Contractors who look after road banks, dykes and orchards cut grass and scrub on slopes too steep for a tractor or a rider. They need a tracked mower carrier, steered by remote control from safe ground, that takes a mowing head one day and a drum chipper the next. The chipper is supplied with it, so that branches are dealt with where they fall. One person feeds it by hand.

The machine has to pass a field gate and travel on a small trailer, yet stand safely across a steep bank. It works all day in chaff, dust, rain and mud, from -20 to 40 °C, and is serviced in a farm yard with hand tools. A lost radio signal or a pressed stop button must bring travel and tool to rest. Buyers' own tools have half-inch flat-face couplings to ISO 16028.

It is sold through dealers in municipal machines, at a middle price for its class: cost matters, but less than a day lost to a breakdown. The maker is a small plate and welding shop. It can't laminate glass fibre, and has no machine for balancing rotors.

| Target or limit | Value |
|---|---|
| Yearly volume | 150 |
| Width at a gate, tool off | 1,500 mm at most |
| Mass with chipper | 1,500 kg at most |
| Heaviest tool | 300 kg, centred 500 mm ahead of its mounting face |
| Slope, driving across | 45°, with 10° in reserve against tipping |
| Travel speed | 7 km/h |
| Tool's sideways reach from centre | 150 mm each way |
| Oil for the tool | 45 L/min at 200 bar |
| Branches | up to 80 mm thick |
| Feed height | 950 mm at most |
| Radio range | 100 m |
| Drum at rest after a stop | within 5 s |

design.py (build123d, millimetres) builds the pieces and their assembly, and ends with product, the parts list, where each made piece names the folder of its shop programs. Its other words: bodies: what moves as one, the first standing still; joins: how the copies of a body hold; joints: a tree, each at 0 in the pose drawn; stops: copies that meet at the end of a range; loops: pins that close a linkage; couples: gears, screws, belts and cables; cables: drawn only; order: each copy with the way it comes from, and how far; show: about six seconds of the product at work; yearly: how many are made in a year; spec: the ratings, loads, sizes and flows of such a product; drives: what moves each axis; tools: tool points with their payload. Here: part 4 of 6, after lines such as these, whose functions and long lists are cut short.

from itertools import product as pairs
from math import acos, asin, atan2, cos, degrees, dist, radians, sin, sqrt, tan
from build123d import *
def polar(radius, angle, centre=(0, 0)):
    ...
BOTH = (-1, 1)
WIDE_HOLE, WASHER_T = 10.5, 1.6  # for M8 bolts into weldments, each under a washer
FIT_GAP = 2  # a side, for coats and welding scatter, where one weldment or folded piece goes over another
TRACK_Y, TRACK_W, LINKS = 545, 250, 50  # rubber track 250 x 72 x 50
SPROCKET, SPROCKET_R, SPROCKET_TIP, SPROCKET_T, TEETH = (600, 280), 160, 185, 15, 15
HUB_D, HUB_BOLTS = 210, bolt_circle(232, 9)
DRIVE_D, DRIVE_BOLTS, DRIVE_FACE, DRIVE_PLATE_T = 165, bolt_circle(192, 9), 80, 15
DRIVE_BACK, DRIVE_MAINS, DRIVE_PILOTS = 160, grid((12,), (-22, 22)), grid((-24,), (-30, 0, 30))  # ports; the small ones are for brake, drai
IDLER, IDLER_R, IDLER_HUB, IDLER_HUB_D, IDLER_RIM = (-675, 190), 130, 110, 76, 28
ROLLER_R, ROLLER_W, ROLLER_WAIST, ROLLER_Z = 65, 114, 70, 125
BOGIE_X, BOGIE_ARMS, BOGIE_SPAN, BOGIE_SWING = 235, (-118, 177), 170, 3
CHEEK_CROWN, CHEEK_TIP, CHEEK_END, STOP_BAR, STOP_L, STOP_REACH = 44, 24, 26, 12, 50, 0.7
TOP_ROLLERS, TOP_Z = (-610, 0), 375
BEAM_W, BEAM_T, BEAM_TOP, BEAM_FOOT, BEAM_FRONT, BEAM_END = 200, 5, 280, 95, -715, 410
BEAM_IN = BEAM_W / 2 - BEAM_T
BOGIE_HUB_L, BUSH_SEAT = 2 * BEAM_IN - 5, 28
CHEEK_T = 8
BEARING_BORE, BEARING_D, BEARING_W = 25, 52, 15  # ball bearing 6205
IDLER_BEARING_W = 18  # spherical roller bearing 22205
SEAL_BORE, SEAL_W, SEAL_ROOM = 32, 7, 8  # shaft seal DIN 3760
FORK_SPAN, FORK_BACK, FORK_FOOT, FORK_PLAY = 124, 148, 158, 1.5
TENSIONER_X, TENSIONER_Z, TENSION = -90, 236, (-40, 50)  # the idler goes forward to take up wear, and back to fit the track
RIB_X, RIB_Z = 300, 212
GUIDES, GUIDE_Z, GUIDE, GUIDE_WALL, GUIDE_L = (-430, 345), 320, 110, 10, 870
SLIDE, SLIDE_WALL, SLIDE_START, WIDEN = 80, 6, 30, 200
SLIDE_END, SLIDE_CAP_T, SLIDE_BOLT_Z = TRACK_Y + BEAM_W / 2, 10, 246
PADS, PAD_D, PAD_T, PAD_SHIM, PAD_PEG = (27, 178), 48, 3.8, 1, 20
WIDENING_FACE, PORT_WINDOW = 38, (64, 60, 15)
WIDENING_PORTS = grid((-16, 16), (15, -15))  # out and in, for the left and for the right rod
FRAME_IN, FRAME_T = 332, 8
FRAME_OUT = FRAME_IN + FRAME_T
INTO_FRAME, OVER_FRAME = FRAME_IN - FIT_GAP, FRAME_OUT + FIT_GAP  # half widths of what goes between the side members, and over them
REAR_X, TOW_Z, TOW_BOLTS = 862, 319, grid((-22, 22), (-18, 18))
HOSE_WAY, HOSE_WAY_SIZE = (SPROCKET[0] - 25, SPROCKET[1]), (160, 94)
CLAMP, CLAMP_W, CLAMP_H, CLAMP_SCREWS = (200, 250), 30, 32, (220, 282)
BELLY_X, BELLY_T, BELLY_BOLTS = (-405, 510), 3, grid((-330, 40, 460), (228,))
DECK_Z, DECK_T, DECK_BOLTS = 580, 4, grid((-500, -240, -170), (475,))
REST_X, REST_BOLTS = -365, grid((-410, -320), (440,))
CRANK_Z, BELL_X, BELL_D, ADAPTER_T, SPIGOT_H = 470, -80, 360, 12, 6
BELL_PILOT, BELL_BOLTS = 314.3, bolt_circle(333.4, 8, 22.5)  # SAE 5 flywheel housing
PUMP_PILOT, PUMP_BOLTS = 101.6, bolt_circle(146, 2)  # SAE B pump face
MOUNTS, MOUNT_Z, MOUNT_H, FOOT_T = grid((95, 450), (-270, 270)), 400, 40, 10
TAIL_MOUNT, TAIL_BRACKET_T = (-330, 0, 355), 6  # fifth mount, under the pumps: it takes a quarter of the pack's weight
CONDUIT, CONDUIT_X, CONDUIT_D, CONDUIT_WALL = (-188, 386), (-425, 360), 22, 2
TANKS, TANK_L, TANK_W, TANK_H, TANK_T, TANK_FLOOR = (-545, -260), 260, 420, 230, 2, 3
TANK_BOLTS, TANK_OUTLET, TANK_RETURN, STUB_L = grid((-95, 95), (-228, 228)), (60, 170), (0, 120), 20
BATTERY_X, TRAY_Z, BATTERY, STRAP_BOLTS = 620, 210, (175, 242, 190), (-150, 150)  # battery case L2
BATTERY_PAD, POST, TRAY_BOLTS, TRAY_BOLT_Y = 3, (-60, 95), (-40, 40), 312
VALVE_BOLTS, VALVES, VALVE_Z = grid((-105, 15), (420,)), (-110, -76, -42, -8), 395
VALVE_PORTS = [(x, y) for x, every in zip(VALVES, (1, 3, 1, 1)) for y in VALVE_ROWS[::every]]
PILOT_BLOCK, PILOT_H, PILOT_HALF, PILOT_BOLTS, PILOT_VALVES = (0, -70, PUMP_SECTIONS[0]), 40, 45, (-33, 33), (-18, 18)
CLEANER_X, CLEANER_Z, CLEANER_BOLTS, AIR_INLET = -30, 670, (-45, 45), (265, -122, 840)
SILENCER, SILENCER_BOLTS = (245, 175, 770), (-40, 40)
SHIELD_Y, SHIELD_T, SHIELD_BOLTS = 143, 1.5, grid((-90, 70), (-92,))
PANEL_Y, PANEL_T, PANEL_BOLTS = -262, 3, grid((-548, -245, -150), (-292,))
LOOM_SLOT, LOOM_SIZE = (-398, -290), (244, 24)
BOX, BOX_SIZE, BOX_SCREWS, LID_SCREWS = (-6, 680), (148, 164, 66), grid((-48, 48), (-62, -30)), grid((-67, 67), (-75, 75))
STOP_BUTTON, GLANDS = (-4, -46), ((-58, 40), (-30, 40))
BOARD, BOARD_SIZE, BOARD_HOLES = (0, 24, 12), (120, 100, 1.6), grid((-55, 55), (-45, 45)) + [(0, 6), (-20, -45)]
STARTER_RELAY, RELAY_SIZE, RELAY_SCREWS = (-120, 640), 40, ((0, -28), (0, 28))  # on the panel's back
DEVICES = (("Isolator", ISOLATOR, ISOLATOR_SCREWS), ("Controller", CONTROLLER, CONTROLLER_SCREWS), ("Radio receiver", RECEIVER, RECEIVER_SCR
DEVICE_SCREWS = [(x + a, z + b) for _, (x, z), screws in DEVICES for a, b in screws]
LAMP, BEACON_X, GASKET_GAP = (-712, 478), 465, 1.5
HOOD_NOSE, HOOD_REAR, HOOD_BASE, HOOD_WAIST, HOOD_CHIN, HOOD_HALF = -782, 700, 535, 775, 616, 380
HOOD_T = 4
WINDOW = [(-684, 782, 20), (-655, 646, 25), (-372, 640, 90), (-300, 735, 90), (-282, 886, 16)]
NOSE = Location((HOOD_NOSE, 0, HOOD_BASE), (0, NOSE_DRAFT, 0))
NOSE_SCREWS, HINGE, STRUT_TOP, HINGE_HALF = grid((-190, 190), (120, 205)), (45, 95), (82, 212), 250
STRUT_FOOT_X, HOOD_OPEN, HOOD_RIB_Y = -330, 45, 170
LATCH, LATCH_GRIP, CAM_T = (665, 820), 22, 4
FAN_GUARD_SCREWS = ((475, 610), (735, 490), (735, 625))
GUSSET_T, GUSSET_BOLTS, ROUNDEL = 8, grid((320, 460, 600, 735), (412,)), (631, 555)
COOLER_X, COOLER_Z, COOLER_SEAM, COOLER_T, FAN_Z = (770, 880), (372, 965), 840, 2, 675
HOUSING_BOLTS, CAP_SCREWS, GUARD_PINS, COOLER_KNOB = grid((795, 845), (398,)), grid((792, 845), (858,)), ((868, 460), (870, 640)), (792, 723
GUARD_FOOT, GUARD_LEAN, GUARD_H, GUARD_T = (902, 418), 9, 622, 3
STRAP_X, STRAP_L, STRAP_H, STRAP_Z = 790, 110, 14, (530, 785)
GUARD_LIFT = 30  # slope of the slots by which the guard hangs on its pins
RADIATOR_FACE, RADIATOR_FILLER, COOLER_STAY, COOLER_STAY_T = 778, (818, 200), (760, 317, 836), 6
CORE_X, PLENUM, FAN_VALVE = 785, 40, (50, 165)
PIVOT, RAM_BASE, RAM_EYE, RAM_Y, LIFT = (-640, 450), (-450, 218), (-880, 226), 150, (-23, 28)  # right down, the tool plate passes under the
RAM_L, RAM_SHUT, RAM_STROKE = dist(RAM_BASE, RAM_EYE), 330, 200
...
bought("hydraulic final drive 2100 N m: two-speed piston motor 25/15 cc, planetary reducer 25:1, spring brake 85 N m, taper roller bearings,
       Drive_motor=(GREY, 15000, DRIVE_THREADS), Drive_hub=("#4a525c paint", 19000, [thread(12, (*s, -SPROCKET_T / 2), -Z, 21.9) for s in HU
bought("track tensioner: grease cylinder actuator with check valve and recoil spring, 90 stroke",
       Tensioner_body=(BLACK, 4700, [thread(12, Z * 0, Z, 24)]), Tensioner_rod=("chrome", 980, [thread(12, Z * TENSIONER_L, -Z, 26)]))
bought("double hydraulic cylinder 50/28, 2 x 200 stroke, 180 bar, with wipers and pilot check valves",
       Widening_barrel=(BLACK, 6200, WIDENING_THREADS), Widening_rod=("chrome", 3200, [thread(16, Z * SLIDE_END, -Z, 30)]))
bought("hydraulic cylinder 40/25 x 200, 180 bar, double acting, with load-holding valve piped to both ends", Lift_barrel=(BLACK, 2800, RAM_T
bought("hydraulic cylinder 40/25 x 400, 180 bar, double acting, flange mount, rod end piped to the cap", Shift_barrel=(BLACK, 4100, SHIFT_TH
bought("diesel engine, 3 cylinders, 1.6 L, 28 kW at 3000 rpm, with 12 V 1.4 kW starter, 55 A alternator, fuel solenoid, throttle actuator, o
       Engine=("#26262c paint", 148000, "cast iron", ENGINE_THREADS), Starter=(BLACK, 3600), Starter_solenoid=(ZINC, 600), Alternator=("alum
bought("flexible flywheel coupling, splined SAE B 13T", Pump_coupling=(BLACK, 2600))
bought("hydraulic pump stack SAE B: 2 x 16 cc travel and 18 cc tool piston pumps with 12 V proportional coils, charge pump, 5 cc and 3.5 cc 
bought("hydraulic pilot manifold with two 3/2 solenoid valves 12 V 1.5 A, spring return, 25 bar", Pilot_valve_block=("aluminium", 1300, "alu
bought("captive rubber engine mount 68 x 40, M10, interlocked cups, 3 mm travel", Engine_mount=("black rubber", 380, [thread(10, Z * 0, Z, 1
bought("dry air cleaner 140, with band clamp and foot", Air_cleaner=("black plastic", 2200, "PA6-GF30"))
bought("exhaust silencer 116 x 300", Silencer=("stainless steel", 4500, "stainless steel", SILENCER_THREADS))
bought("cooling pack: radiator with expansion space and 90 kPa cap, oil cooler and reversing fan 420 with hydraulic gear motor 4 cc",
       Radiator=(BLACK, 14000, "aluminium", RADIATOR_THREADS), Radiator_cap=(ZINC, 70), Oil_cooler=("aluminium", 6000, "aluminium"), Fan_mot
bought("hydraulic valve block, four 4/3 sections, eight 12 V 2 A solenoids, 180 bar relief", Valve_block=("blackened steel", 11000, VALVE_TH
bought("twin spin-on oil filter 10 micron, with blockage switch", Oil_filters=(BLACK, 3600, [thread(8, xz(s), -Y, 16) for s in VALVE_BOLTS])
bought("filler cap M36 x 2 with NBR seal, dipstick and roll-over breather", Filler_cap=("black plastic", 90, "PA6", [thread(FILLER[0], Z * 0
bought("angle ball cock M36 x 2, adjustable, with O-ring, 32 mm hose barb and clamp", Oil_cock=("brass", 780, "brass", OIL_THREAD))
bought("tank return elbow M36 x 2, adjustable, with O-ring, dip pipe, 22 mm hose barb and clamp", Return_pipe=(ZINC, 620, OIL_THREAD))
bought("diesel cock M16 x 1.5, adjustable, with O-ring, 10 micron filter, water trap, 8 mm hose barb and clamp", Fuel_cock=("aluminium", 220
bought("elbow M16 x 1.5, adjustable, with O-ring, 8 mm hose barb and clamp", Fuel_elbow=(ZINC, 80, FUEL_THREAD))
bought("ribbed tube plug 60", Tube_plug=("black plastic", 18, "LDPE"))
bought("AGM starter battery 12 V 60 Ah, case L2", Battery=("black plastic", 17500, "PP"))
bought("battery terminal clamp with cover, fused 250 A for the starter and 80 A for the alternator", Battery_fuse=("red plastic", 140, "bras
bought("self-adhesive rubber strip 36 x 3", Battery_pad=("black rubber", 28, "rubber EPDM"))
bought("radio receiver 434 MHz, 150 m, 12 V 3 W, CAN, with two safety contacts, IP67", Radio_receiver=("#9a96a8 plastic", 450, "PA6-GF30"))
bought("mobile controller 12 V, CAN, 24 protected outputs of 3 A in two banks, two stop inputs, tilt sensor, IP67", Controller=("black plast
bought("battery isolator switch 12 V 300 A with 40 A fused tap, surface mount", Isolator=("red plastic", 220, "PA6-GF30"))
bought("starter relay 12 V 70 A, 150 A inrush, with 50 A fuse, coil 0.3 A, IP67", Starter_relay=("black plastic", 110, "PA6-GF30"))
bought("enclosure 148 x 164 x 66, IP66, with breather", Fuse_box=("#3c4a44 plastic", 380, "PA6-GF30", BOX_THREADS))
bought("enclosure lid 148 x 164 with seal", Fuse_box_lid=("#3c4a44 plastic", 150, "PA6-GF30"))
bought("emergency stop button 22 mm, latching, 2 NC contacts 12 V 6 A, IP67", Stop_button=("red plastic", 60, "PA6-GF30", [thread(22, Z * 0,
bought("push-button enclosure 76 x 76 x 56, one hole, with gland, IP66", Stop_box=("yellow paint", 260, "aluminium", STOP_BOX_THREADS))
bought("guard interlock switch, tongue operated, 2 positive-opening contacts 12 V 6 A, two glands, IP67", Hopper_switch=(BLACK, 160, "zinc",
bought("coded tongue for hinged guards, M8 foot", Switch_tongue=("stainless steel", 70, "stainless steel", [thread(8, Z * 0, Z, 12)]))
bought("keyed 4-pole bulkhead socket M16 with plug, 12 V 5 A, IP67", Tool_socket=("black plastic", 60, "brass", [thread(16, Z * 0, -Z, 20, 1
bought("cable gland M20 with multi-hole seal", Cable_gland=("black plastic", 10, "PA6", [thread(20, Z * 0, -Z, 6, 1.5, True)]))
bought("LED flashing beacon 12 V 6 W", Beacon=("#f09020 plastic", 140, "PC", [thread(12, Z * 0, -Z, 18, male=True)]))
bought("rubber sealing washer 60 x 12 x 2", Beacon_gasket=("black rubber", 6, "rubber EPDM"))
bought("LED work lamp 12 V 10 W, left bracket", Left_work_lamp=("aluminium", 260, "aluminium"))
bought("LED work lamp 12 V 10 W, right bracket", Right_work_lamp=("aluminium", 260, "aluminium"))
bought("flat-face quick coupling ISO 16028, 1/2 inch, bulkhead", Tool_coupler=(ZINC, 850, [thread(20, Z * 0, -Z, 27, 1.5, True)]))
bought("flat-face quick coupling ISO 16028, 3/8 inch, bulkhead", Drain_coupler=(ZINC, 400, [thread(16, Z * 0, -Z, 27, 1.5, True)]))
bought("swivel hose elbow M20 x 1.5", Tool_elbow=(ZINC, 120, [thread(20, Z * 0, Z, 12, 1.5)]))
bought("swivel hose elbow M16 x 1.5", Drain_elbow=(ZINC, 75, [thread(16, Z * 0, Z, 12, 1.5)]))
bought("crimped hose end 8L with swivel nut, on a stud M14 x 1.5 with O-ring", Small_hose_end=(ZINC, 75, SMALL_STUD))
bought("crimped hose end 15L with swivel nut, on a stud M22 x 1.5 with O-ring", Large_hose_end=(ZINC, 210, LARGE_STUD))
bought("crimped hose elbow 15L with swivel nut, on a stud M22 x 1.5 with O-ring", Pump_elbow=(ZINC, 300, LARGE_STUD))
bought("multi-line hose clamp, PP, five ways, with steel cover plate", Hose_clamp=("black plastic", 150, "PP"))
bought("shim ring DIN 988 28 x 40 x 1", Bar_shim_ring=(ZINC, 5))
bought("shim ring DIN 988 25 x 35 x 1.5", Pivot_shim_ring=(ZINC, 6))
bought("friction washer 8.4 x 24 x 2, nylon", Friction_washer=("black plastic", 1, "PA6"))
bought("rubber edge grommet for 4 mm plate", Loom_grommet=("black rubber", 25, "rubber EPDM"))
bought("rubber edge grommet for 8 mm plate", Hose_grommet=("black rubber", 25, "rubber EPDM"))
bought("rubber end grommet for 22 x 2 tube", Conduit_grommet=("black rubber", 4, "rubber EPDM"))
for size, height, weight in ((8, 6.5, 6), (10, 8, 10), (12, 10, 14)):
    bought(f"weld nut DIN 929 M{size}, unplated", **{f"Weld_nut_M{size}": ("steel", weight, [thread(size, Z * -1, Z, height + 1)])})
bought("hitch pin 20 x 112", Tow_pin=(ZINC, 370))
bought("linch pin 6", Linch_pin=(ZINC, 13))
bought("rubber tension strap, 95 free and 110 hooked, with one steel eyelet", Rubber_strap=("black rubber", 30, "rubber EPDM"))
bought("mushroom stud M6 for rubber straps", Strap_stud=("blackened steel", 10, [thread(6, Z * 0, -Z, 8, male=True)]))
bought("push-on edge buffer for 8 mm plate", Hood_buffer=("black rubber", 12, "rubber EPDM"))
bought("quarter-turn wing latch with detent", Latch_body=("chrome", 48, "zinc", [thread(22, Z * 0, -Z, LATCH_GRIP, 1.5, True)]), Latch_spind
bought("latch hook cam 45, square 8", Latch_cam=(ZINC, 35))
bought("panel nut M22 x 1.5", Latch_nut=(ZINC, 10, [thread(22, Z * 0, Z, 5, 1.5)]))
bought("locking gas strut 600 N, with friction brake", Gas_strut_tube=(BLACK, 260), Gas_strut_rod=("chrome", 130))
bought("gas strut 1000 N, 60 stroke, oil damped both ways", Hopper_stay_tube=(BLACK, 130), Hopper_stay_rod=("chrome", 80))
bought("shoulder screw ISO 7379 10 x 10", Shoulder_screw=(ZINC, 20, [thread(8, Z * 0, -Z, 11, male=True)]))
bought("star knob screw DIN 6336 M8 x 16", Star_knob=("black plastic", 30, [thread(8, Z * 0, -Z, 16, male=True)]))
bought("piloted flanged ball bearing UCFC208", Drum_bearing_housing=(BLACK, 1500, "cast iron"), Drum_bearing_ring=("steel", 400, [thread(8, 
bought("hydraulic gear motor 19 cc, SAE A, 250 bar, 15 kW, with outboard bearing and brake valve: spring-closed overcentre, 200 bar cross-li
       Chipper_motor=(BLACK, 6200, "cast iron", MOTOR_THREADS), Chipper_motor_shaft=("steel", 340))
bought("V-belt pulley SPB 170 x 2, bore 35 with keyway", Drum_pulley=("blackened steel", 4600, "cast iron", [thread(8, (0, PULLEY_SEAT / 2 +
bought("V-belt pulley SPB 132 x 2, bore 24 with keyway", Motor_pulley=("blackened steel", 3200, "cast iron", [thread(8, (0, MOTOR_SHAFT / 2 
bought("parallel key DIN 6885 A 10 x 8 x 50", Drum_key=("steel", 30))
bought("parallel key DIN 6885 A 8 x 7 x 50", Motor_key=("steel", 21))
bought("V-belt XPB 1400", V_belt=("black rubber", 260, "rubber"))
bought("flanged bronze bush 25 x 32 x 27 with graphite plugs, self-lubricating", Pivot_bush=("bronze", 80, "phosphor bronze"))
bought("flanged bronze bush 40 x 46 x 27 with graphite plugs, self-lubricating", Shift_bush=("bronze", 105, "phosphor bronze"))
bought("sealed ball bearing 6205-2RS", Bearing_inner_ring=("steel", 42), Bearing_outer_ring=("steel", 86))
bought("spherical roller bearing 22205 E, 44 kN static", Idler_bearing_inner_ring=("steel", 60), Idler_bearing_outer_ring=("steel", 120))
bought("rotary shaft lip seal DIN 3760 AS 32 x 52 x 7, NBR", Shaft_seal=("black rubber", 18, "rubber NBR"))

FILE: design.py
STANDARDS = {"Bolt": "ISO4017", "Cap screw": "ISO4762", "Button screw": "ISO7380", "Countersunk screw": "ISO10642", "Set screw": "ISO4026",
             "Lock nut": "ISO7040", "Thin nut": "ISO4035", "Wing nut": "DIN315", "Clinch nut": "CLINCH", "Washer": "ISO7089"}

# ---------------------------------------------------------------- assembly
PLACES, BODIES, JOINS, JOINTS, STOPS, LOOPS, COUPLES, DRIVES = {}, {"frame": []}, [], [], [], [], [], []
HERE, TURNED = Location(), Rot(0, 0, 180)
AXLE_BOLT, LOCKED = "Bolt M16x35", ("Bolt", "Countersunk screw", "Cap screw M5", "Cap screw M6", "Cap screw M1", "Button screw M6x16")  # axle bolts take 120 N m


class Unit:
    """A sub-assembly: it notes each copy's place and body, its joins, and the order of work."""

    def __init__(self, name, body="frame", at=HERE):
        self.name, self.body, self.at, self.steps = name, body, at, []

    def copy(self, piece, place, body=None):
        PLACES.setdefault(piece, []).append(self.at * place)
        name = f"{piece}-{len(PLACES[piece])}"
        BODIES.setdefault(body or self.body, []).append(name)
        if piece not in PIECES:
            kind, size = piece.split(",")[0].rsplit(" ", 1)
            PIECES[piece] = {"bought": f"{STANDARDS[kind]} {size}", "finish": ZINC}
        return name

    def step(self, names, way=None, travel=100):
        """way: where the copies come from, or a list of moves from their place outward."""
        turned = lambda move: tuple(spot(self.at, move) - self.at.position)
        how = {"path": [turned(move) for move in way]} if isinstance(way, list) else {"from": turned(way), "travel": travel} if way else {}
        self.steps.append({"put": list(names), **how})
        return names

    def put(self, piece, places, way=None, travel=100, body=None, **joins):
        """One copy, or several that don't touch; a join is named with the copies that it takes."""
        names = self.step([self.copy(piece, p, body) for p in (places if isinstance(places, list) else [places])], way, travel)
        JOINS.extend([a, b, kind] for kind, others in joins.items() for a in names for b in (others if isinstance(others, list) else [others]))
        return names if isinstance(places, list) else names[0]

    def unit(self, place, way, travel, *parts):
        """The parts (piece, body) of one bought unit."""
        return self.step([self.copy(piece, place, body) for piece, body in parts], way, travel)

    def screw(self, piece, seats, way, travel=45, body=None, then=()):
        piece += ", thread lock" * piece.startswith(LOCKED)
        return self.put(piece, [facing(s, way) for s in seats], [way * travel, *then] if then else way, travel, body)

    def weld_nuts(self, d, plate, seats, way, then=()):
        return self.put(f"Weld nut M{d}", [facing(s, way) for s in seats], [way * 20, *then] if then else way, 20, weld=plate)

    def axle_bolts(self, seats, way, washer="Washer M16", t=3):
        self.screw(washer, seats, way, 20)
        self.screw(AXLE_BOLT, [s + way * t for s in seats], way)

    def washered(self, length, seats, way, travel=45, body=None):
        """M8 bolts on washers, for the wide holes."""
        washers = self.screw("Washer M8", seats, way, travel, body)
        self.screw(f"Bolt M8x{length}", [Vector(s) + way * WASHER_T for s in seats], way, travel, body)
        return washers

    def shims(self, bolts, y, *way):
        self.put("Packing shim", [Pos(xz(s, y)) for s in bolts], list(way))

    def take(self, other, way=None, travel=100, **how):
        self.steps.append({"group": other.name, "steps": other.steps})
        self.step(["@" + other.name], way, travel)
        self.steps[-1].update(how)

    def band(self, piece, places):
        """An endless band is run onto its wheels."""
        names = [self.copy(piece, p) for p in places]
        self.steps.append({"put": names, "in_place": "wound"})
        return names


def joint(name, kind, on, at, axis, span=None, **more):
    JOINTS.append({"name": name, "type": kind, "on": on, "moves": name, "at": tuple(at), "axis": tuple(axis), **({"range": list(span)} if span else {}), **more})


def stops(name, ends, *between):
    STOPS.extend({"joint": name, "at": end, "between": list(between)} for end in ends)


def drive(name, by, rated, peak, speed, brake):
    DRIVES.append({"joint": name, "by": list(by), "rated": rated, "peak": peak, "speed": speed, "brake": brake})


def wheel(name, on, at, piece, kind, width):
    """A roller or idler with its bearings, axle and spacers, packed with grease behind two seals."""
    u = Unit(name, on, facing(at, Y))
    rim = hub = u.put(piece, HERE, body=name)
    bearing, bearing_w = "Bearing", BEARING_W
    if piece == "Idler":
        hub, bearing, bearing_w = u.put("Idler hub", HERE, Z, body=name, weld=rim), "Idler bearing", IDLER_BEARING_W
    for k in BOTH:
        _, outer = u.unit(facing(Z * k * (width / 2 - SEAL_ROOM - bearing_w), Z * k), Z * k, 90, (f"{bearing} inner ring", on), (f"{bearing} outer ring", name))
        JOINS.append([outer, hub, "press"])
        if k < 0:
            u.put(f"{kind} axle", HERE, Z, 200)
    for k in BOTH:
        u.screw(f"{kind} spacer", [Z * k * (width / 2 - SEAL_ROOM)], Z * k, 60)
        u.put("Shaft seal", facing(Z * k * (width / 2 - SEAL_W), Z * k), Z * k, 60, name, press=hub)
    joint(name, "hinge", on, at, Y)
    return u, rim


def build_frame(main):
    u = Unit("frame weldment")
    guides = u.put("Cross guide", [Pos(x, 0, GUIDE_Z) for x in GUIDES[:1]])
    u.put("Pivot lug", [Pos(xz(PIVOT, k * (ARM_Y - BOSS_L / 2 - 2.5 - FIT_GAP - LUG_T / 2))) for k in BOTH], -X, weld=guides[0])
    u.put("Ram lug", [Pos(xz(RAM_BASE, k * RAM_Y + j * (LUG_GAP + LUG_T) / 2)) for k, j in pairs(BOTH, BOTH)], -X, weld=guides[0])
    sides = [u.put("Side member", Pos(0, FRAME_T / 2 - FRAME_OUT, 0), -Y, weld=guides)]
    guides.append(u.put("Cross guide", Pos(GUIDES[1], 0, GUIDE_Z), Y, weld=sides))
    sides.append(u.put("Side member", Pos(0, FRAME_OUT - FRAME_T / 2, 0), Y, weld=guides))
    rear = u.put("Rear plate", Pos(REAR_X, 0, TOW_Z), X, weld=sides)
    u.put("Pump bracket", Pos(TAIL_MOUNT), Z, 200, weld=guides[0])
    conduit = u.put("Cable conduit", facing(yz(CONDUIT, CONDUIT_X[0]), X), Z, 200, weld=guides)
    u.weld_nuts(12, rear, [(REAR_X - FRAME_T, y, TOW_Z + z) for y, z in TOW_BOLTS], -X, (X * -70, Z * 250))
    for k, member in zip(BOTH, sides):
        u.put("Engine bracket", [Pos(x, y, MOUNT_Z) * (HERE if k > 0 else TURNED) for x, y in MOUNTS if y * k > 0], Z, 200, weld=member)
        u.put("Tray lug", Pos(BATTERY_X, k * TRAY_BOLT_Y, TRAY_Z) * (HERE if k > 0 else TURNED), -Z, weld=member)
        u.put("Clamp bracket", Pos(xz(CLAMP) + Z * CLAMP_H / 2) * (HERE if k > 0 else TURNED), -Z, weld=member)
        u.weld_nuts(12, member, [xz(s, k * FRAME_IN) for s in GUSSET_BOLTS], Y * -k, (Z * 150,))
    main.take(u)
    for k in BOTH:
        main.screw("Hose grommet", [xz(HOSE_WAY, k * FRAME_OUT)], Y * k, 30)
        main.put("Hose clamp", Pos(xz(CLAMP)) * (HERE if k > 0 else TURNED), -Z)
        main.screw("Cap screw M6x40", [xz(CLAMP, k * y) - Z * CLAMP_H / 2 for y in CLAMP_SCREWS], -Z, 80)
    for k, x in zip(BOTH, CONDUIT_X):
        main.put("Conduit grommet", facing(yz(CONDUIT, x), X * k), [X * k * 20, Z * 200], press=conduit)
    main.put("Tow jaw", Pos(REAR_X, 0, TOW_Z), X)
    main.screw("Bolt M12x30", [(REAR_X + 8, y, TOW_Z + z) for y, z in TOW_BOLTS], X, 100)
    main.put("Tow pin", Pos(REAR_X + 54, 0, TOW_Z + 48), Z, 130)
    main.put("Linch pin", facing((REAR_X + 54, 14, TOW_Z - 54), Y), Y, 60, press="Tow pin-1")
    for x in GUIDES:
        at = Vector(x, 0, GUIDE_Z)
        barrel, *rods = main.step([main.copy("Widening barrel", Pos(at)), main.copy("Widening rod", facing(at, -Y), "left widening"), main.copy("Widening rod", facing(at, Y), "right widening")], Y, 1100)
        main.screw("Bolt M10x25", [(x + 22 * k, 0, GUIDE_Z - GUIDE / 2) for k in BOTH], -Z)
        main.screw("Small hose end", [at + yz(s, WIDENING_FACE) for s in WIDENING_PORTS], X, 120)
    for name, piston in zip(("left widening", "right widening"), rods):
        drive(name, (barrel, piston), 32000, 48000, 30, True)  # both cylinders, pulling, at 120 and 180 bar; one is named, and the brake is its check valves
        stops(name, (0, WIDEN), barrel, piston)


def build_undercarriage(main, hand, side):
    out, home, body = Y * hand, Pos(0, hand * TRACK_Y, 0), f"{side} widening"
    at = lambda point: spot(home, xz(point))
    joint(body, "slide", "frame", at((GUIDES[1], GUIDE_Z)), out, (0, WIDEN))
    u = Unit(f"{side} undercarriage", body, home)
    top = u.put("Beam top", Pos(0, 0, BEAM_TOP))
    inner, outer = u.put("Beam side", [Pos(out * k * (BEAM_W - BEAM_T) / 2) for k in BOTH], -Z, weld=top)
    u.weld_nuts(10, outer, [xz((x, SLIDE_BOLT_Z)) + out * BEAM_IN for x in GUIDES], -out, (Z * -200,))
    walls = u.put("Bulkhead", [Pos(TENSIONER_X, 0, 0), Pos(RIB_X - 12, 0, 0)], -Z, 200, weld=[top, inner, outer])
    for k, wall in zip((-hand, hand), (inner, outer)):
        u.put("Fork guide", Pos(IDLER[0] + 78, k * (BEAM_IN + FORK_SPAN / 2 + CHEEK_T + FORK_PLAY) / 2, 236), -Z, 200, weld=wall)
        u.put("Fork rail", Pos(IDLER[0] + 78, k * (BEAM_IN - 18), FORK_FOOT), -Z, weld=wall)
    landings = {}
    for (k, wall), end in pairs(zip((-hand, hand), (inner, outer)), BOTH):
        landings[k, end] = u.put("Bogie stop", [Pos(end * BOGIE_X, k * (BEAM_IN - STOP_BAR / 2), ROLLER_Z) * over_cheek(end * arm) for arm in BOGIE_ARMS], -Z, weld=wall)
    # The slides are welded in the fixture that sets the frame's guides.
    slides = u.put("Slide", [facing(xz((x, GUIDE_Z)) + out * (SLIDE_START - TRACK_Y), out) for x in GUIDES], Z, weld=[top, inner, outer])
    plate = u.put("Drive plate", facing(xz(SPROCKET) - out * (DRIVE_FACE + DRIVE_PLATE_T / 2), -Y), X, 250, weld=[inner, walls[1], slides[1]])
    u.put("Drive rib", Pos(RIB_X, 0, RIB_Z) * Rot(90 - 90 * hand, 0, 0), X, 450, weld=[outer, walls[1], plate])
    for x, slide in zip(GUIDES, slides):
        u.put("Slide cap", Pos(xz((x, GUIDE_Z)) + out * (BEAM_W + SLIDE_CAP_T) / 2), out, weld=slide)
    for k, wall in zip((-hand, hand), (inner, outer)):
        u.put("Roller post", [Pos(x, k * (BEAM_W + CHEEK_T) / 2, TOP_Z) for x in TOP_ROLLERS], Z, weld=wall)
    u.screw("Bolt M10x25", [xz((x, SLIDE_BOLT_Z)) + out * (BEAM_W / 2 + SLIDE_CAP_T) for x in GUIDES], out)
    for count, x in enumerate(GUIDES, 1):
        u.put("Guide wiper", facing(xz((x, GUIDE_Z)) + out * (GUIDE_L / 2 - TRACK_Y), out), -out, 450, "frame", glue=f"Cross guide-{count}")
    for (x, slide), way in pairs(zip(GUIDES, slides), (X, Z, -X, -Z)):
        seats = [xz((x, GUIDE_Z)) + out * (SLIDE_START + s - TRACK_Y) + way * SLIDE / 2 for s in PADS]
        u.screw("Pad shim", seats, way, 20)
        u.put("Wear pad", [facing(s + way * PAD_SHIM, -way) for s in seats], way, 20, press=slide)

    driven, place = f"{side} sprocket", facing(xz(SPROCKET), out)
    motor = u.unit(place, out, 300, ("Drive motor", body), ("Drive hub", driven))
    u.screw("Cap screw M12x35", [spot(place, *s, -DRIVE_FACE - DRIVE_PLATE_T) for s in DRIVE_BOLTS], -out, 110)
    for piece, seats in (("Large hose end", DRIVE_MAINS), ("Small hose end", DRIVE_PILOTS)):
        u.screw(piece, [spot(place, *s, -DRIVE_BACK) for s in seats], -out)
    sprocket = u.put("Sprocket", facing(xz(SPROCKET), -Y), out, 150, driven)
    u.screw("Cap screw M12x35", [spot(place, *s, SPROCKET_T / 2) for s in HUB_BOLTS], out, 140, driven)

    fork = Unit(f"{side} tension", f"{side} tension", home)
    back = fork.put("Fork back", Pos(xz(IDLER) + X * FORK_BACK))
    fork.put("Fork cheek", [Pos(xz(IDLER, k * (FORK_SPAN + CHEEK_T) / 2)) for k in BOTH], -X, weld=back)
    tensioner = fork.unit(facing((TENSIONER_X, 0, TENSIONER_Z), -X), X, 50, ("Tensioner body", body), ("Tensioner rod", fork.body))
    fork.screw("Bolt M12x30", [(IDLER[0] + FORK_BACK - 12, 0, TENSIONER_Z)], -X)
    idler, rim = wheel(f"{side} idler", fork.body, at(IDLER), "Idler", "Idler", IDLER_HUB)
    runners = [(idler.name, rim)]
    fork.take(idler, -X, 200)
    for k in BOTH:
        fork.axle_bolts([xz(IDLER, k * (FORK_SPAN / 2 + CHEEK_T))], Y * k)
    u.take(fork, -X, 700)
    u.screw("Bolt M12x30", [(TENSIONER_X + 12, 0, TENSIONER_Z)], X)
    joint(fork.name, "slide", body, at(IDLER), X, TENSION, holds_by=tensioner)
    stops(fork.name, TENSION, *tensioner)

    for end, which in zip(BOTH, ("front", "rear")):
        name, pivot = f"{side} {which} bogie", xz((end * BOGIE_X, ROLLER_Z))
        bogie = Unit(name, name, home)
        hub = bogie.put("Bogie hub", facing(pivot - Y * BOGIE_HUB_L / 2, Y))
        cheeks = [bogie.put("Bogie cheek", Pos(pivot + Y * k * (BOGIE_SPAN + CHEEK_T) / 2) * (HERE if end > 0 else TURNED), Y * k, weld=hub) for k in BOTH]
        for k in BOTH:
            bogie.put("Pivot bush", facing(pivot + Y * k * BOGIE_HUB_L / 2, Y * k), Y * k, press=hub)
        bogie.put("Bogie axle", facing(pivot, Y), Y, 220, body)
        joint(name, "hinge", body, spot(home, pivot), Y * -end, (-BOGIE_SWING, BOGIE_SWING))
        for arm, place in zip(BOGIE_ARMS, ("inner", "outer")):
            roller, rim = wheel(f"{side} {which} {place} roller", name, spot(home, pivot + X * end * arm), "Roller", "Roller", ROLLER_W)
            bogie.take(roller, -Z, 150)
            runners.append((roller.name, rim))
        for k in BOTH:
            bogie.axle_bolts([pivot + Vector(end * arm, k * (BOGIE_SPAN / 2 + CHEEK_T)) for arm in BOGIE_ARMS], Y * k)
        for k, landing in zip(BOTH, landings[1, end]):
            stops(name, [k * BOGIE_SWING], cheeks[1], landing)
        u.take(bogie, -Z, 150)
    guard = Unit(f"{side} derailment guard", body, home)
    guard.put("Derailment guard", Pos(0, 0, ROLLER_Z), Y, 120, weld=guard.put("Bogie axle", facing((0, 0, ROLLER_Z), Y)))
    u.take(guard, -Z, 200)
    for x, which in zip(TOP_ROLLERS, ("front", "rear")):
        roller, rim = wheel(f"{side} {which} top roller", body, at((x, TOP_Z)), "Roller", "Top", ROLLER_W)
        u.take(roller, Z, 150)
        runners.append((roller.name, rim))
    for k in BOTH:
        u.axle_bolts([Vector(x, k * BEAM_W / 2, ROLLER_Z) for x in (-BOGIE_X, 0, BOGIE_X)], Y * k, "Boss washer", 6)
        u.axle_bolts([Vector(x, k * (BEAM_W / 2 + CHEEK_T), TOP_Z) for x in TOP_ROLLERS], Y * k)

    track, = u.band("Track", [HERE])
    joint(driven, "hinge", body, at(SPROCKET), Y)
    drive(driven, motor, 1250, 2100, 648, True)  # 15 and 25 cc at 250 bar; 108 rpm is 7 km/h
    COUPLES.extend({"follows": runner, "drive": driven, "between": [rim, sprocket], "belt": track} for runner, rim in runners)
    main.take(u, out, 650)
    for piece, lift in (("Washer M16", 0), (AXLE_BOLT, 3)):
        main.screw(piece, [xz((x, GUIDE_Z)) + out * (SLIDE_END + SLIDE_CAP_T + lift) for x in GUIDES], out, body=body)


def build_engine_bay(main):
    main.put("Engine mount", [Pos(x, y, MOUNT_Z) for x, y in MOUNTS], Z)
    main.screw("Bolt M10x20", [(x, y, MOUNT_Z - 8) for x, y in MOUNTS], -Z)
    for k, piece in zip(BOTH, ("Valve block", "Oil filters")):
        main.put(piece, Pos(0, k * FRAME_IN, 0), Z, 300)
        main.screw("Bolt M8x20", [xz(s, k * FRAME_OUT) for s in VALVE_BOLTS], Y * k)
    main.screw("Small hose end", [(x, y - FRAME_IN, VALVE_Z) for x, y in VALVE_PORTS], -Z, 220)
    u = Unit("power pack")
    bell = PUMP_PLACE * Pos(0, 0, -ADAPTER_T)
    u.unit(HERE, None, 0, ("Engine", None), ("Starter", None), ("Starter solenoid", None), ("Alternator", None), ("Engine belt", None))
    u.put("Pump coupling", bell * Pos(0, 0, -45), -X)
    u.screw("Bolt M8x20", [spot(bell, *s, -37) for s in COUPLING_BOLTS], -X, 70)
    u.put("Pump adapter", bell * Pos(0, 0, ADAPTER_T) * Rot(180, 0, 0), -X)
    u.screw("Bolt M10x30", [spot(bell, *s, ADAPTER_T) for s in BELL_BOLTS], -X)
    u.put("Pump stack", PUMP_PLACE, -X)
    u.screw("Bolt M12x30", [spot(bell, *s, ADAPTER_T + 14) for s in PUMP_BOLTS], -X, 32)
    for hand in BOTH:
        u.put("Pump elbow", [facing(spot(PUMP_PLACE, s), Y * hand, -Z) for s in PUMP_PORTS[hand]], Y * hand)
    pilot = PUMP_PLACE * facing(PILOT_BLOCK, -Y)
    u.put("Pilot valve block", pilot, -Z)
    u.screw("Bolt M8x55", [spot(pilot, x, 0, PILOT_H) for x in PILOT_BOLTS], -Z, 60)
    u.screw("Set screw M10x30", [Vector(TAIL_MOUNT) + Z * (MOUNT_H - 15)], -Z)
    u.put("Engine mount", Pos(TAIL_MOUNT), -Z)
    main.take(u, Z, 400)
    main.screw("Bolt M10x20", [(x, y, MOUNT_Z + MOUNT_H + FOOT_T) for x, y in MOUNTS], Z)
    for piece, below in (("Washer M10", 0), ("Bolt M10x20", 2)):
        main.screw(piece, [Vector(TAIL_MOUNT) - Z * (TAIL_BRACKET_T + below)], -Z)
    main.put("Air cleaner", Pos(CLEANER_X, 0, CLEANER_Z), Z, 250)
    main.screw("Bolt M8x20", [(CLEANER_X, y, CLEANER_Z + 6) for y in CLEANER_BOLTS], Z)
    main.put("Silencer", Pos(SILENCER), Y, 200)
    main.screw("Bolt M8x20", [Vector(SILENCER) + Vector(x, 8) for x in SILENCER_BOLTS], Y)
    main.put("Heat shield", Pos(SILENCER), Y, 250)
    main.washered(16, [Vector(SILENCER) + xz(s, SHIELD_Y + SHIELD_T) for s in SHIELD_BOLTS], Y)
    strap = Unit("battery strap", at=Pos(BATTERY_X, 0, TRAY_Z))
    strap.put("Battery pad", Pos(0, 0, BATTERY[2]), -Z, 220, glue=strap.put("Battery strap", HERE))
    tray = Unit("battery tray", at=strap.at)
    tray.weld_nuts(8, tray.put("Battery tray", HERE), [(0, y, -4) for y in STRAP_BOLTS], -Z)
    tray.put("Battery fuse", Pos(POST[0], -POST[1], BATTERY[2] - 3), Z, clamp=tray.put("Battery", HERE, Z))
    tray.take(strap, Z, 220)
    tray.washered(16, [(0, y, 2) for y in STRAP_BOLTS], Z)
    main.take(tray, -Z, 300)
    main.washered(16, [(BATTERY_X + x, k * TRAY_BOLT_Y, TRAY_Z - 4) for x, k in pairs(TRAY_BOLTS, BOTH)], -Z)


def lift_pin(main, name, body, at, way, flag):
    u = Unit(name, body, facing(at, -way, flag))
    u.put("Pin flag", Pos(0, 0, -FLAG_T), -Z, weld=u.put("Lift pin", Pos(0, 0, -FLAG_T)))
    main.take(u, way, PIN_L + 3)
    main.screw("Bolt M8x16", [at + flag * FLAG_REACH + way * FLAG_T], way, 20, body)


def build_lift(main):
    u = Unit("lift", "lift")
    tube = u.put("Lift tube", Pos(xz(CROSS_TUBE)))
    u.put("Lift lug", [Pos(xz(RAM_EYE, k * RAM_Y + j * (LUG_GAP + LUG_T) / 2)) for k, j in pairs(BOTH, BOTH)], -Z, weld=tube)
    bosses = [u.put("Arm boss", facing(xz(PIVOT, k * (ARM_Y - BOSS_L / 2)), Y * k), Y * k, weld=u.put("Lift arm", Pos(0, k * ARM_Y, 0), Y * k, weld=tube)) for k in BOTH]
    for (k, boss), j in pairs(zip(BOTH, bosses), BOTH):
        u.put("Pivot bush", facing(xz(PIVOT, k * ARM_Y + j * BOSS_L / 2), Y * j), Y * j, 40, press=boss)

    c = Unit("carriage", "side shift")
    plate = c.put("Tool plate", Pos(TOOL_X, 0, 0))
    ribs = c.put("Carriage rib", [Pos(BAR_X, 68 * k, 0) for k in BOTH], X, weld=plate)
    c.put("Shift lug", Pos(BAR_X, SHIFT_LUG_Y, SHIFT_Z), X, weld=plate)
    sleeves = c.put("Shift sleeve", [facing((BAR_X, -SLEEVE_L / 2, z), Y) for z in BARS], Y, 450, weld=ribs)
    for (z, sleeve), k in pairs(zip(BARS, sleeves), BOTH):
        c.put("Shift bush", facing((BAR_X, k * SLEEVE_L / 2, z), Y * k), Y * k, 280, press=sleeve)
    c.put("Shift bar", [facing((BAR_X, 0, z), Y) for z in BARS], Y, 680, u.body)
    for k in BOTH:
        c.screw("Bar shim ring", [(BAR_X, k * BAR_SHOULDER, z) for z in BARS], Y * k, 60, u.body)
    u.take(c, [Z * 60, X * -150], turn={"at": (BAR_X, 0, BARS[1]), "axis": tuple(Y), "angle": BAR_SWING})
    face = ARM_Y + ARM_T / 2
    for k in BOTH:
        lower, upper = (Vector(BAR_X, k * face, z) for z in BARS)
        u.axle_bolts([lower], Y * k, "Bar keeper", BAR_KEEPER_T)
        u.screw("Bolt M12x20", [lower + Vector(BAR_KEEPER_REACH, k * BAR_KEEPER_T)], Y * k)
        u.axle_bolts([upper], Y * k, "Boss washer", 6)
    ram = u.unit(Pos(BAR_X, 0, SHIFT_Z), Y, 680, ("Shift barrel", None), ("Shift rod", c.body))
    u.screw("Bolt M10x25", [(BAR_X, face + 12, SHIFT_Z + z) for z in SHIFT_BOLTS], Y, 100)
    u.screw("Small hose end", [(BAR_X, y, SHIFT_Z + PORT_OUT) for y in SHIFT_PORTS], Z, 20, then=(Y * 100,))
    u.screw("Bolt M12x40", [(BAR_X, SHIFT_LUG_Y - SHIFT_LUG_T, SHIFT_Z)], -Y, body=c.body)
    main.take(u, -X, 300)
    joint("lift", "hinge", "frame", xz(PIVOT), Y, LIFT)
    joint(c.body, "slide", "lift", (BAR_X, 0, SHIFT_Z), Y, (-SHIFT, SHIFT))
    stops(c.body, (-SHIFT, SHIFT), *ram)
    drive(c.body, ram, 9000, 13500, 150, True)  # pulling, at 120 and 180 bar; the brake is the check valves in the valve block

    for k, side, place in zip(BOTH, ("left", "right"), RAM_PLACES):
        main.put("Pivot shim ring", facing(xz(PIVOT, k * FRAME_IN), Y * -k), Z, 150)
        lift_pin(main, f"{side} pivot pin", "frame", xz(PIVOT, k * FRAME_OUT), Y * k, -Z)
        barrel, piston, base = f"{side} lift barrel", f"{side} lift rod", xz(RAM_BASE, k * RAM_Y)
        ram = main.unit(place, -Z, 120, ("Lift barrel", barrel), ("Lift rod", piston))
        for point, body, flag in ((RAM_BASE, "frame", -X), (RAM_EYE, "lift", Z)):
            lift_pin(main, f"{side} ram pin on {body}", body, xz(point, k * (RAM_Y - LUG_GAP / 2 - LUG_T)), Y * -k, flag)
        main.screw("Small hose end", [spot(place, yz(s, PORT_OUT)) for s in RAM_PORTS], place.x_axis.direction, body=barrel)
        joint(barrel, "hinge", "frame", base, Y)
        joint(piston, "slide", barrel, base, RAM_WAY, (RAM_SHUT - RAM_L, RAM_SHUT + RAM_STROKE - RAM_L))
        LOOPS.append({"between": [piston, "lift"], "at": tuple(xz(RAM_EYE, k * RAM_Y)), "axis": tuple(Y)})
    drive("lift", ram, 5000, 7500, 15, True)  # both cylinders at 120 and 180 bar, on a lever of 170 at least; one is named, and the brake is its load-holding valve

def build_tank(name, place, stub):
    u = Unit(name, at=place)
    floor = u.put("Tank floor", Pos(0, 0, -TANK_FLOOR))
    u.put("Suction duct", Pos(*TANK_OUTLET, 0), Z, weld=floor)
    u.put("Tank baffle", Pos(0, TANK_RETURN[1] / 2, 0), Z, weld=floor)
    shell = u.put("Tank shell", HERE, Z, weld=floor)
    for k in BOTH:
        u.put("Tank end", Pos(k * (TANK_L / 2 - 7), 0, 0), X * k, weld=[shell, floor])
    u.put(stub, facing((*TANK_OUTLET, -TANK_FLOOR), -Z), -Z, weld=floor)
    u.put(stub, Pos(*TANK_RETURN, TANK_H), Z, weld=shell)
    u.put("Filler neck", Pos(0, 0, TANK_H), Z, weld=shell)
    u.put("Filler cap", Pos(0, 0, TANK_H + 22), Z, 250)
    return u


def build_deck(main):
    u = Unit("deck")
    deck = u.put("Deck", HERE)
    u.put("Hinge lug", [Pos(HINGE_AT + Y * k * (HINGE_HALF - 8.5)) for k in BOTH] + [Pos(xz(STRUT_FOOT, HINGE_HALF - 4))], Z, weld=deck)
    u.weld_nuts(8, deck, [(*s, DECK_Z - DECK_T) for s in [(x + a, b) for x in TANKS for a, b in TANK_BOLTS] + PANEL_BOLTS], -Z)
    for k in BOTH:
        u.weld_nuts(8, deck, [xz(s, k * (INTO_FRAME - DECK_T)) for s in DECK_BOLTS], Y * -k, (Z * -50,))
    u.put("Loom grommet", Pos(*LOOM_SLOT, DECK_Z), Z, 30)
    for tank in zip(("oil tank", "fuel tank"), TANK_PLACES, ("Hose stub", "Fuel stub")):
        u.take(build_tank(*tank), Z, 400)
    u.screw("Bolt M8x16", [(x + a, b, DECK_Z + TANK_FLOOR) for x in TANKS for a, b in TANK_BOLTS], Z)
    for piece, place in FITTINGS.items():
        u.put(piece, place, place.z_axis.direction, 250)
    main.take(u, Z, 600)
    for k in BOTH:
        main.shims(DECK_BOLTS, k * (FRAME_IN - FIT_GAP / 2), Z * 45, Y * k * 60)
        main.screw("Bolt M8x25", [xz(s, k * FRAME_OUT) for s in DECK_BOLTS], Y * k)
    board = Unit("electrics panel")
    sheet, relay = board.put("Electrics panel", HERE), facing(xz(STARTER_RELAY, PANEL_Y + PANEL_T), Y)
    board.put("Clinch nut M5", [facing(xz(s, PANEL_Y + PANEL_T), Y) for s in DEVICE_SCREWS], Y, 20, press=sheet)
    board.put("Clinch nut M5", [facing(spot(relay, *s, -PANEL_T), -Y) for s in RELAY_SCREWS], -Y, 20, press=sheet)
    board.put("Starter relay", relay, Y)
    board.screw("Cap screw M5x12", [spot(relay, *s, 6) for s in RELAY_SCREWS], Y, 60)
    main.take(board, Z, 400)
    main.screw("Bolt M8x16", [(x, y, DECK_Z + PANEL_T) for x, y in PANEL_BOLTS], Z)
    for piece, centre, screws in DEVICES:
        place = facing(xz(centre, PANEL_Y), -Y)
        main.put(piece, place, -Y)
        main.screw("Cap screw M5x12", [spot(place, *s, 6) for s in screws], -Y, 90)
    for k in BOTH:
        main.screw("Cable gland", [spot(place, k * BOX_SIZE[0] / 2, *s) for s in GLANDS], X * k, 20)
    main.put("Relay board", place * Pos(BOARD), -Y)
    main.screw("Cap screw M3x8", [spot(place * Pos(BOARD), *s, BOARD_SIZE[2]) for s in BOARD_HOLES], -Y, 90)
    lid = Unit("fuse box lid", at=place * Pos(0, 0, BOX_SIZE[2]))
    lid.put("Fuse box lid", HERE)
    lid.put("Stop button", Pos(*STOP_BUTTON, 5), Z)
    lid.screw("Latch nut", [(*STOP_BUTTON, 0)], -Z)
    main.take(lid, -Y)
    main.screw("Cap screw M4x16", [spot(lid.at, *s, 5) for s in LID_SCREWS], -Y)


def build_outside(main):
    u = Unit("cooler")
    fan = facing((CORE_X, 0, FAN_Z), -X)
    pack = u.step([u.copy("Radiator", HERE), u.copy("Radiator cap", Pos(*RADIATOR_FILLER, 950)), u.copy("Oil cooler", HERE), u.copy("Fan motor", fan), u.copy("Fan", fan, "fan")])
    joint("fan", "hinge", "frame", spot(fan, 0, 0, PLENUM + 82), X)
    drive("fan", pack[-2:], 5, 9, 15000, False)  # 4 cc at 80 and 140 bar, on the 10 L/min of its own pump
    u.put("Cooler housing", HERE, X, 150)
    u.put("Cooler cap", HERE, Z, 150)
    guard = Unit("rear guard", at=GUARD)
    sheet, studs = guard.put("Rear guard", HERE), {}
    guard.put("Chaff screen", HERE, -X, 150, weld=sheet)
    for k in BOTH:
        guard.put("Clinch nut M6", [facing(spot(GUARD.inverse(), STRAP_X + STRAP_L, k * FRAME_IN, z), Y * -k) for z in STRAP_Z], [Y * -20 * k, X * -150], press=sheet)
        studs[k] = guard.screw("Strap stud", [spot(GUARD.inverse(), STRAP_X + STRAP_L, k * (FRAME_IN + GUARD_T), z) for z in STRAP_Z], Y * k)
        u.screw("Shoulder screw", [xz(s, k * (INTO_FRAME - COOLER_T)) for s in GUARD_PINS], Y * k)
    u.take(guard, xz(polar(1, GUARD_LIFT)), 150)
    for k in BOTH:
        u.screw("Button screw M6x16", [xz(s, k * (INTO_FRAME + COOLER_T)) for s in CAP_SCREWS], Y * k)
        u.screw("Star knob", [xz(COOLER_KNOB, k * INTO_FRAME)], Y * k)
        for z, stud in zip(STRAP_Z, studs[k]):
            u.put("Rubber strap", facing((STRAP_X, k * INTO_FRAME, z), Y * k), Y * k, 45, snap=stud)
        u.screw("Button screw M6x30", [(STRAP_X, k * (INTO_FRAME + STRAP_H), z) for z in STRAP_Z], Y * k)
    main.take(u, Z, 650)
    hoop = Unit("roll bar")
    bar = hoop.put("Roll bar", HERE)
    gussets = hoop.put("Gusset", [Pos(0, k * (OVER_FRAME + GUSSET_T / 2), 0) for k in BOTH], -Z, 500, weld=bar)
    stays = [Vector(COOLER_STAY[0], k * COOLER_STAY[1], COOLER_STAY[2]) for k in BOTH]
    for at, turn, gusset in zip(stays, (TURNED, HERE), gussets):
        hoop.put("Cooler stay", Pos(at) * turn, X, weld=gusset)
    leg = (HOOP_PATH[0] - HOOP_PATH[1]).normalized()
    hoop.put("Tube plug", [facing(HOOP_PATH[end], leg) for end in (0, -1)], leg, 30, press=bar)
    for k in BOTH:
        hoop.put("Fan guard", Pos(0, k * (OVER_FRAME - 1), 0), Y * -k)
        hoop.screw("Cap screw M5x10", [xz(s, k * (OVER_FRAME - 2)) for s in FAN_GUARD_SCREWS], Y * -k)
        hoop.screw("Shoulder screw", [xz(KEEPER, k * OVER_FRAME)], Y * -k)
    main.take(hoop, Z, 700)
    main.put("Stay sleeve", [facing(at + X * COOLER_STAY_T / 2, X) for at in stays], [Z * 60, X * -100, Z * 300])
    main.washered(40, [at - X * COOLER_STAY_T / 2 for at in stays], -X)
    main.put("Belly guard", HERE, -Z)
    for k, lamp in zip(BOTH, ("Left work lamp", "Right work lamp")):
        out = Y * k
        main.put("Gusset shim", Pos(out * (FRAME_OUT + FIT_GAP / 2)), X, 600)
        main.screw("Bolt M12x30", [xz(s, k * (OVER_FRAME + GUSSET_T)) for s in GUSSET_BOLTS], out)
        main.shims(HOUSING_BOLTS, k * (FRAME_IN - FIT_GAP / 2), Z * 36, X * -12, out * 60)
        main.screw("Bolt M8x25", [xz(s, k * FRAME_OUT) for s in HOUSING_BOLTS], out)
        main.shims(BELLY_BOLTS, k * (FRAME_OUT + FIT_GAP / 2), Z * 36, out * 60)
        main.washered(16, [xz(s, k * (OVER_FRAME + BELLY_T)) for s in BELLY_BOLTS], out)
        rest = main.put("Hood rest", Pos(REST_X, k * (FRAME_OUT + 4), 0), out)
        main.screw("Bolt M8x16", [xz(s, k * (FRAME_OUT + 8)) for s in REST_BOLTS], out)
        main.put("Hood buffer", Pos(REST_X + 41, k * (FRAME_OUT + 4), HOOD_BASE - 6), Z, glue=rest)
        main.put(lamp, Pos(xz(LAMP, k * FRAME_OUT)), out)
        main.screw("Bolt M8x12", [xz(LAMP, k * (FRAME_OUT + 4))], out)
    main.put("Coupler bracket", COUPLER_FRAME, -Y)
    main.screw("Bolt M8x12", [spot(COUPLER_FRAME, xz(s, -5)) for s in COUPLER_BOLTS], -Y)
    back = COUPLER_FRAME.x_axis.direction
    for piece, lock, heights in (("Tool socket", "Thin nut M16x1.5", [TOOL_SOCKET]), ("Drain coupler", "Thin nut M16x1.5", [DRAIN_COUPLER]), ("Tool coupler", "Thin nut M20x1.5", COUPLERS)):
        main.screw(piece, [spot(COUPLER_FRAME, 0, -COUPLER_OUT, z) for z in heights], -back, 30)
        main.screw(lock, [spot(COUPLER_FRAME, 5, -COUPLER_OUT, z) for z in heights], back, 24)
    for piece, place in zip(("Tool elbow", "Drain elbow", "Tool elbow"), ELBOWS):
        main.put(piece, place, [back * 12, Y * -150])


def build_hood(main):
    u = Unit("hood", "hood")
    shell = u.put("Hood", HERE)
    back, up = NOSE.x_axis.direction, BEACON.z_axis.direction
    for k in BOTH:
        u.put("Hood inset", facing(on_flank(k, WINDOW[1], HOOD_T + 1.5 - 1.5 * k), flank(k).z_dir * -k, flank(k).x_dir), -flank(k).z_dir, 30, glue=shell)
    hinge = Unit("hood hinge", "hood")
    hinge.put("Hood rib", [Pos(0, k * HOOD_RIB_Y, 0) for k in BOTH], back, weld=hinge.put("Hood hinge", NOSE))
    u.take(hinge, back, 30)
    u.screw("Washer M6", [spot(NOSE, yz(s)) for s in NOSE_SCREWS], -back)
    u.screw("Button screw M6x20", [spot(NOSE, yz(s, -1.6)) for s in NOSE_SCREWS], -back)
    u.screw("Lock nut M6", [spot(NOSE, yz(s, HOOD_T + 4)) for s in NOSE_SCREWS], back)
    u.put("Beacon gasket", BEACON, up)
    u.put("Beacon", BEACON * Pos(0, 0, GASKET_GAP), up)
    for piece, below in (("Washer M12", 0), ("Thin nut M12", 2.5)):
        u.screw(piece, [spot(BEACON, 0, 0, -HOOD_T - 0.03 - below)], -up)
    for k, side in zip(BOTH, ("left", "right")):
        out = flank(k).z_dir
        latch = u.unit(facing(on_flank(k, LATCH), out, flank(k).x_dir), out, 40, ("Latch body", None), ("Latch spindle", f"{side} latch"))
        u.screw("Latch nut", [on_flank(k, LATCH) - out * HOOD_T], -out)
        joint(f"{side} latch", "hinge", "hood", on_flank(k, LATCH), out * k, (0, 90), holds_by=latch)
        u.put("Latch cam", facing(CAMS[k], out * -k, flank(k).x_dir), -out, 30, f"{side} latch")
        u.screw("Cap screw M5x10", [CAMS[k] - out * CAM_T / 2], -out, 30, f"{side} latch")
    foot, top = xz(STRUT_FOOT, HINGE_HALF + 5), STRUT_AT + Y * (HINGE_HALF + 5)
    way = (top - foot).normalized()
    strut = u.unit(facing(foot, way, Y.cross(way)), Y, 30, ("Gas strut tube", "strut tube"), ("Gas strut rod", "strut rod"))
    u.screw("Shoulder screw", [top - Y * 5], Y, 24)
    u.screw("Thin nut M8", [top - Y * 9], -Y, 20)
    main.take(u, [Vector(-30, 0, 0), Z * 600])
    for k in BOTH:
        main.screw("Shoulder screw", [HINGE_AT + Y * k * (HINGE_HALF - 4.5)], Y * k, 18, then=(Z * -30, X * -150))
    main.screw("Shoulder screw", [foot - Y * 5], Y, 24, then=(X * 220, Y * 200))
    joint("hood", "hinge", "frame", HINGE_AT, -Y, (0, HOOD_OPEN), holds_by=strut, after={"left latch": 90, "right latch": 90})
    stops("hood", [0], shell, "Hood buffer-1")
    stops("hood", [HOOD_OPEN], *strut)
    joint("strut tube", "hinge", "frame", foot, Y)
    joint("strut rod", "slide", "strut tube", foot, way, (-5, STRUT_STROKE))
    LOOPS.append({"between": ["strut rod", "hood"], "at": tuple(top), "axis": tuple(Y)})


CHIPPER, TOOL = Pos(CHIPPER_X, 0, 0), "side shift"


def lug_places(along, above=HOPPER_BOLT[1]):
    return [facing(yz(feed(along, above), k * HOPPER_BOLT[0]), UPHILL, X * k) for k in BOTH]


def build_drum():
    """Seats and journals are machined after welding. The drum is then balanced in two planes to G6.3, by the lengths of its weights.
    The knives are fitted and reground as a pair, alike within 2 g."""
    u = Unit("drum", "drum", CHIPPER * Pos(yz(DRUM)))
    halves = [HERE, Rot(180, 0, 0)]
    shaft = u.put("Drum shaft", facing(X * PULLEY_X, -X))
    discs = [u.put("Drum disc", Pos(k * (DRUM_L - DISC_T) / 2, 0, 0), X * k, 150, weld=shaft) for k in BOTH]
    heels, pockets = [], []
    for half in halves:
        up, back = half.z_axis.direction, half.y_axis.direction
        seat = u.put("Knife seat", half * Pos(0, 0, KNIFE_SEAT), up, weld=discs)
        heels.append(u.put("Knife stop", half * Pos(0, HEEL, KNIFE_SEAT), up, weld=[seat, *discs]))
        pockets.append(u.put("Chip pocket", half, -back, weld=[seat, *discs]))
    for half, heel, pocket in zip(halves, heels, pockets[::-1]):
        u.put("Drum shell", half, spot(half, 0, 0.8, 0.6), 200, weld=[*discs, heel, pocket])
    for k, disc in zip(BOTH, discs):
        u.put("Balance weight", [facing(yz(s, k * (DRUM_L / 2 - BALANCE_SUNK)), X * -k) for s in BALANCE_HOLES], X * k, 60, weld=disc)
    for half in halves:
        u.put("Knife", half * Pos(0, -KNIFE_TIP, KNIFE_SEAT), half.z_axis.direction)
        u.screw("Countersunk screw M10x30", [spot(half, x, HEEL - KNIFE_HOLE, KNIFE_SEAT + KNIFE_T) for x in KNIFE_SCREWS], half.z_axis.direction)
    return u


def build_hopper():
    u = Unit("hopper", "hopper", CHIPPER)
    floor = u.put("Hopper floor", HERE)
    sides = [u.put(piece, HERE, X * k, weld=floor) for k, piece in zip(BOTH, ("Hopper front side", "Hopper rear side"))]
    roof = u.put("Hopper roof", HERE, ABOVE, weld=sides)
    feet = u.put("Bow foot", [at_bow(-BOW_FOOT_T / 2).location * Pos(k * BOW_HALF, 0, 0) for k in BOTH], -Y, 400, weld=roof)
    u.put("Hopper bow", Pos(0, BOW_Y, 0), Z, weld=[roof, *feet])
    u.put("Hopper brow", Pos(0, BROW_Y, 0), -Y, 350, weld=[roof, *sides])
    for k, place, wall in zip(BOTH, lug_places(HOPPER_JOINT - 1), sides):
        pad = u.put("Ear pad", FEED * Pos(k * (HOPPER_W / 2 - 56), -HOPPER_JOINT - 56, -HOPPER_T), -ABOVE, weld=floor)
        u.put("Hopper ear", FEED * Pos(k * EAR_X, -HOPPER_HINGE[0], HOPPER_HINGE[1]), -ABOVE, weld=pad)
        u.put("Hopper lug", place, X * k, weld=wall)
    for piece, place in (("Hopper switch", SWITCH_PLACE), ("Stop box", STOP_BOX_PLACE), ("Stop box", ROOF_STOP_PLACE)):
        out = place.z_axis.direction
        u.put(piece, place, out)
        u.screw("Button screw M6x16", [spot(place, *s, -HOPPER_T) for s in HOPPER_DEVICE_SCREWS], -out, 150, then=(UPHILL * -900,))
        if piece == "Stop box":
            u.put("Stop button", place * Pos(0, 0, STOP_BOX[1]), out)
    u.put("Curtain", Pos(0, BROW_Y - HOPPER_T, CURTAIN_Z), [UPHILL * 120, Vector(0, -250, 60)])
    u.put("Curtain strip", Pos(0, BROW_Y - HOPPER_T - CURTAIN_T, CURTAIN_Z), -Y, 350)
    u.screw("Button screw M6x20", [(x, BROW_Y - HOPPER_T - CURTAIN_T - 3, CURTAIN_Z) for x in CURTAIN_SCREWS], -Y)
    u.screw("Lock nut M6", [(x, BROW_Y, CURTAIN_Z) for x in CURTAIN_SCREWS], Y, 30, then=(Z * -200, UPHILL * -700))
    return u


def build_chute():
    u = Unit("chute", TOOL, CHIPPER)
    lid = u.put("Drum lid", Pos(0, 0, BODY_TOP))
    u.put("Lid skirt", [Pos(k * (BODY_OUT + FIT_GAP + LID_T / 2), 0, 0) for k in BOTH], -Z, weld=lid)
    sides = u.put("Duct side", [Pos(0, CHUTE_Y, 0) * turn for turn in (HERE, TURNED)], Z, weld=lid)
    walls = [u.put("Duct wall", Pos(0, CHUTE_Y + k * (CHUTE_W + CHUTE_T) / 2, 0), Y * k, 200, weld=[lid, *sides]) for k in BOTH]
    swivel = Pos(0, CHUTE_Y, SWIVEL_Z + 6)
    flange = u.put("Swivel flange", swivel * Pos(0, 0, -6), Z, weld=sides + walls)
    u.weld_nuts(8, flange, [spot(swivel, *SWIVEL_KNOB, -6)], -Z, (Y * -200,))
    u.put("Swivel spacer", swivel, Z)

    s = Unit("spout", "spout", CHIPPER * swivel * Pos(0, 0, 5))
    ring = s.put("Spout ring", Pos(0, 0, -5))
    plates = [s.put("Spout back", HERE, Z, weld=ring), s.put("Spout front", Pos(-CHUTE_D / 2, 0, 0), -X, weld=ring)]
    for k in BOTH:
        s.put("Spout cheek", Pos(0, k * (CHUTE_W + CHUTE_T) / 2, 0), Y * k, weld=[ring, *plates])
    finger = s.put("Spout finger", Pos(CHUTE_D / 2 + CHUTE_T, 0, 14), X, weld=plates[0])
    pins = (FLAP_PIVOT, polar(FLAP_CLAMP, -90, FLAP_PIVOT))
    for k in BOTH:
        _, washer = s.screw("Friction washer", [xz(point, k * (CHUTE_W / 2 + CHUTE_T)) for point in pins], Y * k)
    flap = s.put("Deflector", Pos(xz(FLAP_PIVOT)) * Rot(0, -20, 0), Z, 150, "deflector")
    for k, (point, lock) in pairs(BOTH, zip(pins, ("Lock nut M8", "Wing nut M8"))):
        bolt, = s.screw("Button screw M8x20", [xz(point, k * CHUTE_W / 2)], Y * -k, then=[Vector(-250, 0, -130)])
        s.screw(lock, [xz(point, k * (CHUTE_W / 2 + 2 * CHUTE_T + FIT_GAP))], Y * k)
    u.take(s, Z)
    for k, turn, end in zip(BOTH, (TURNED, HERE), (-SWIVEL, 0)):
        u.put("Swivel shim", swivel * Pos(0, 0, 5) * turn, Y * k, 160)
        half = Unit(f"keeper at {-end}", TOOL, CHIPPER * swivel * Pos(0, 0, 5.5) * turn)
        stops("spout", [end], finger, half.put("Swivel stop", Pos(*SWIVEL_STOP, 4), Z, weld=half.put("Swivel keeper", HERE)))
        u.take(half, Y * k, 160)
    for p in SWIVEL_SCREWS:
        u.screw("Button screw M6x16", [spot(swivel, *p, 9.5)], Z)
    knob, = u.screw("Star knob", [spot(swivel, *SWIVEL_KNOB, -16)], -Z)
    joint("spout", "hinge", TOOL, spot(CHIPPER * swivel, 0, 0, 2.5), Z, (-SWIVEL, 0), holds_by=[knob, ring])
    joint("deflector", "hinge", "spout", spot(s.at, xz(FLAP_PIVOT)), -Y, (-10, FLAP_SWING - 10), holds_by=[washer, flap])
    stops("deflector", (-10, FLAP_SWING - 10), flap, bolt)
    return u
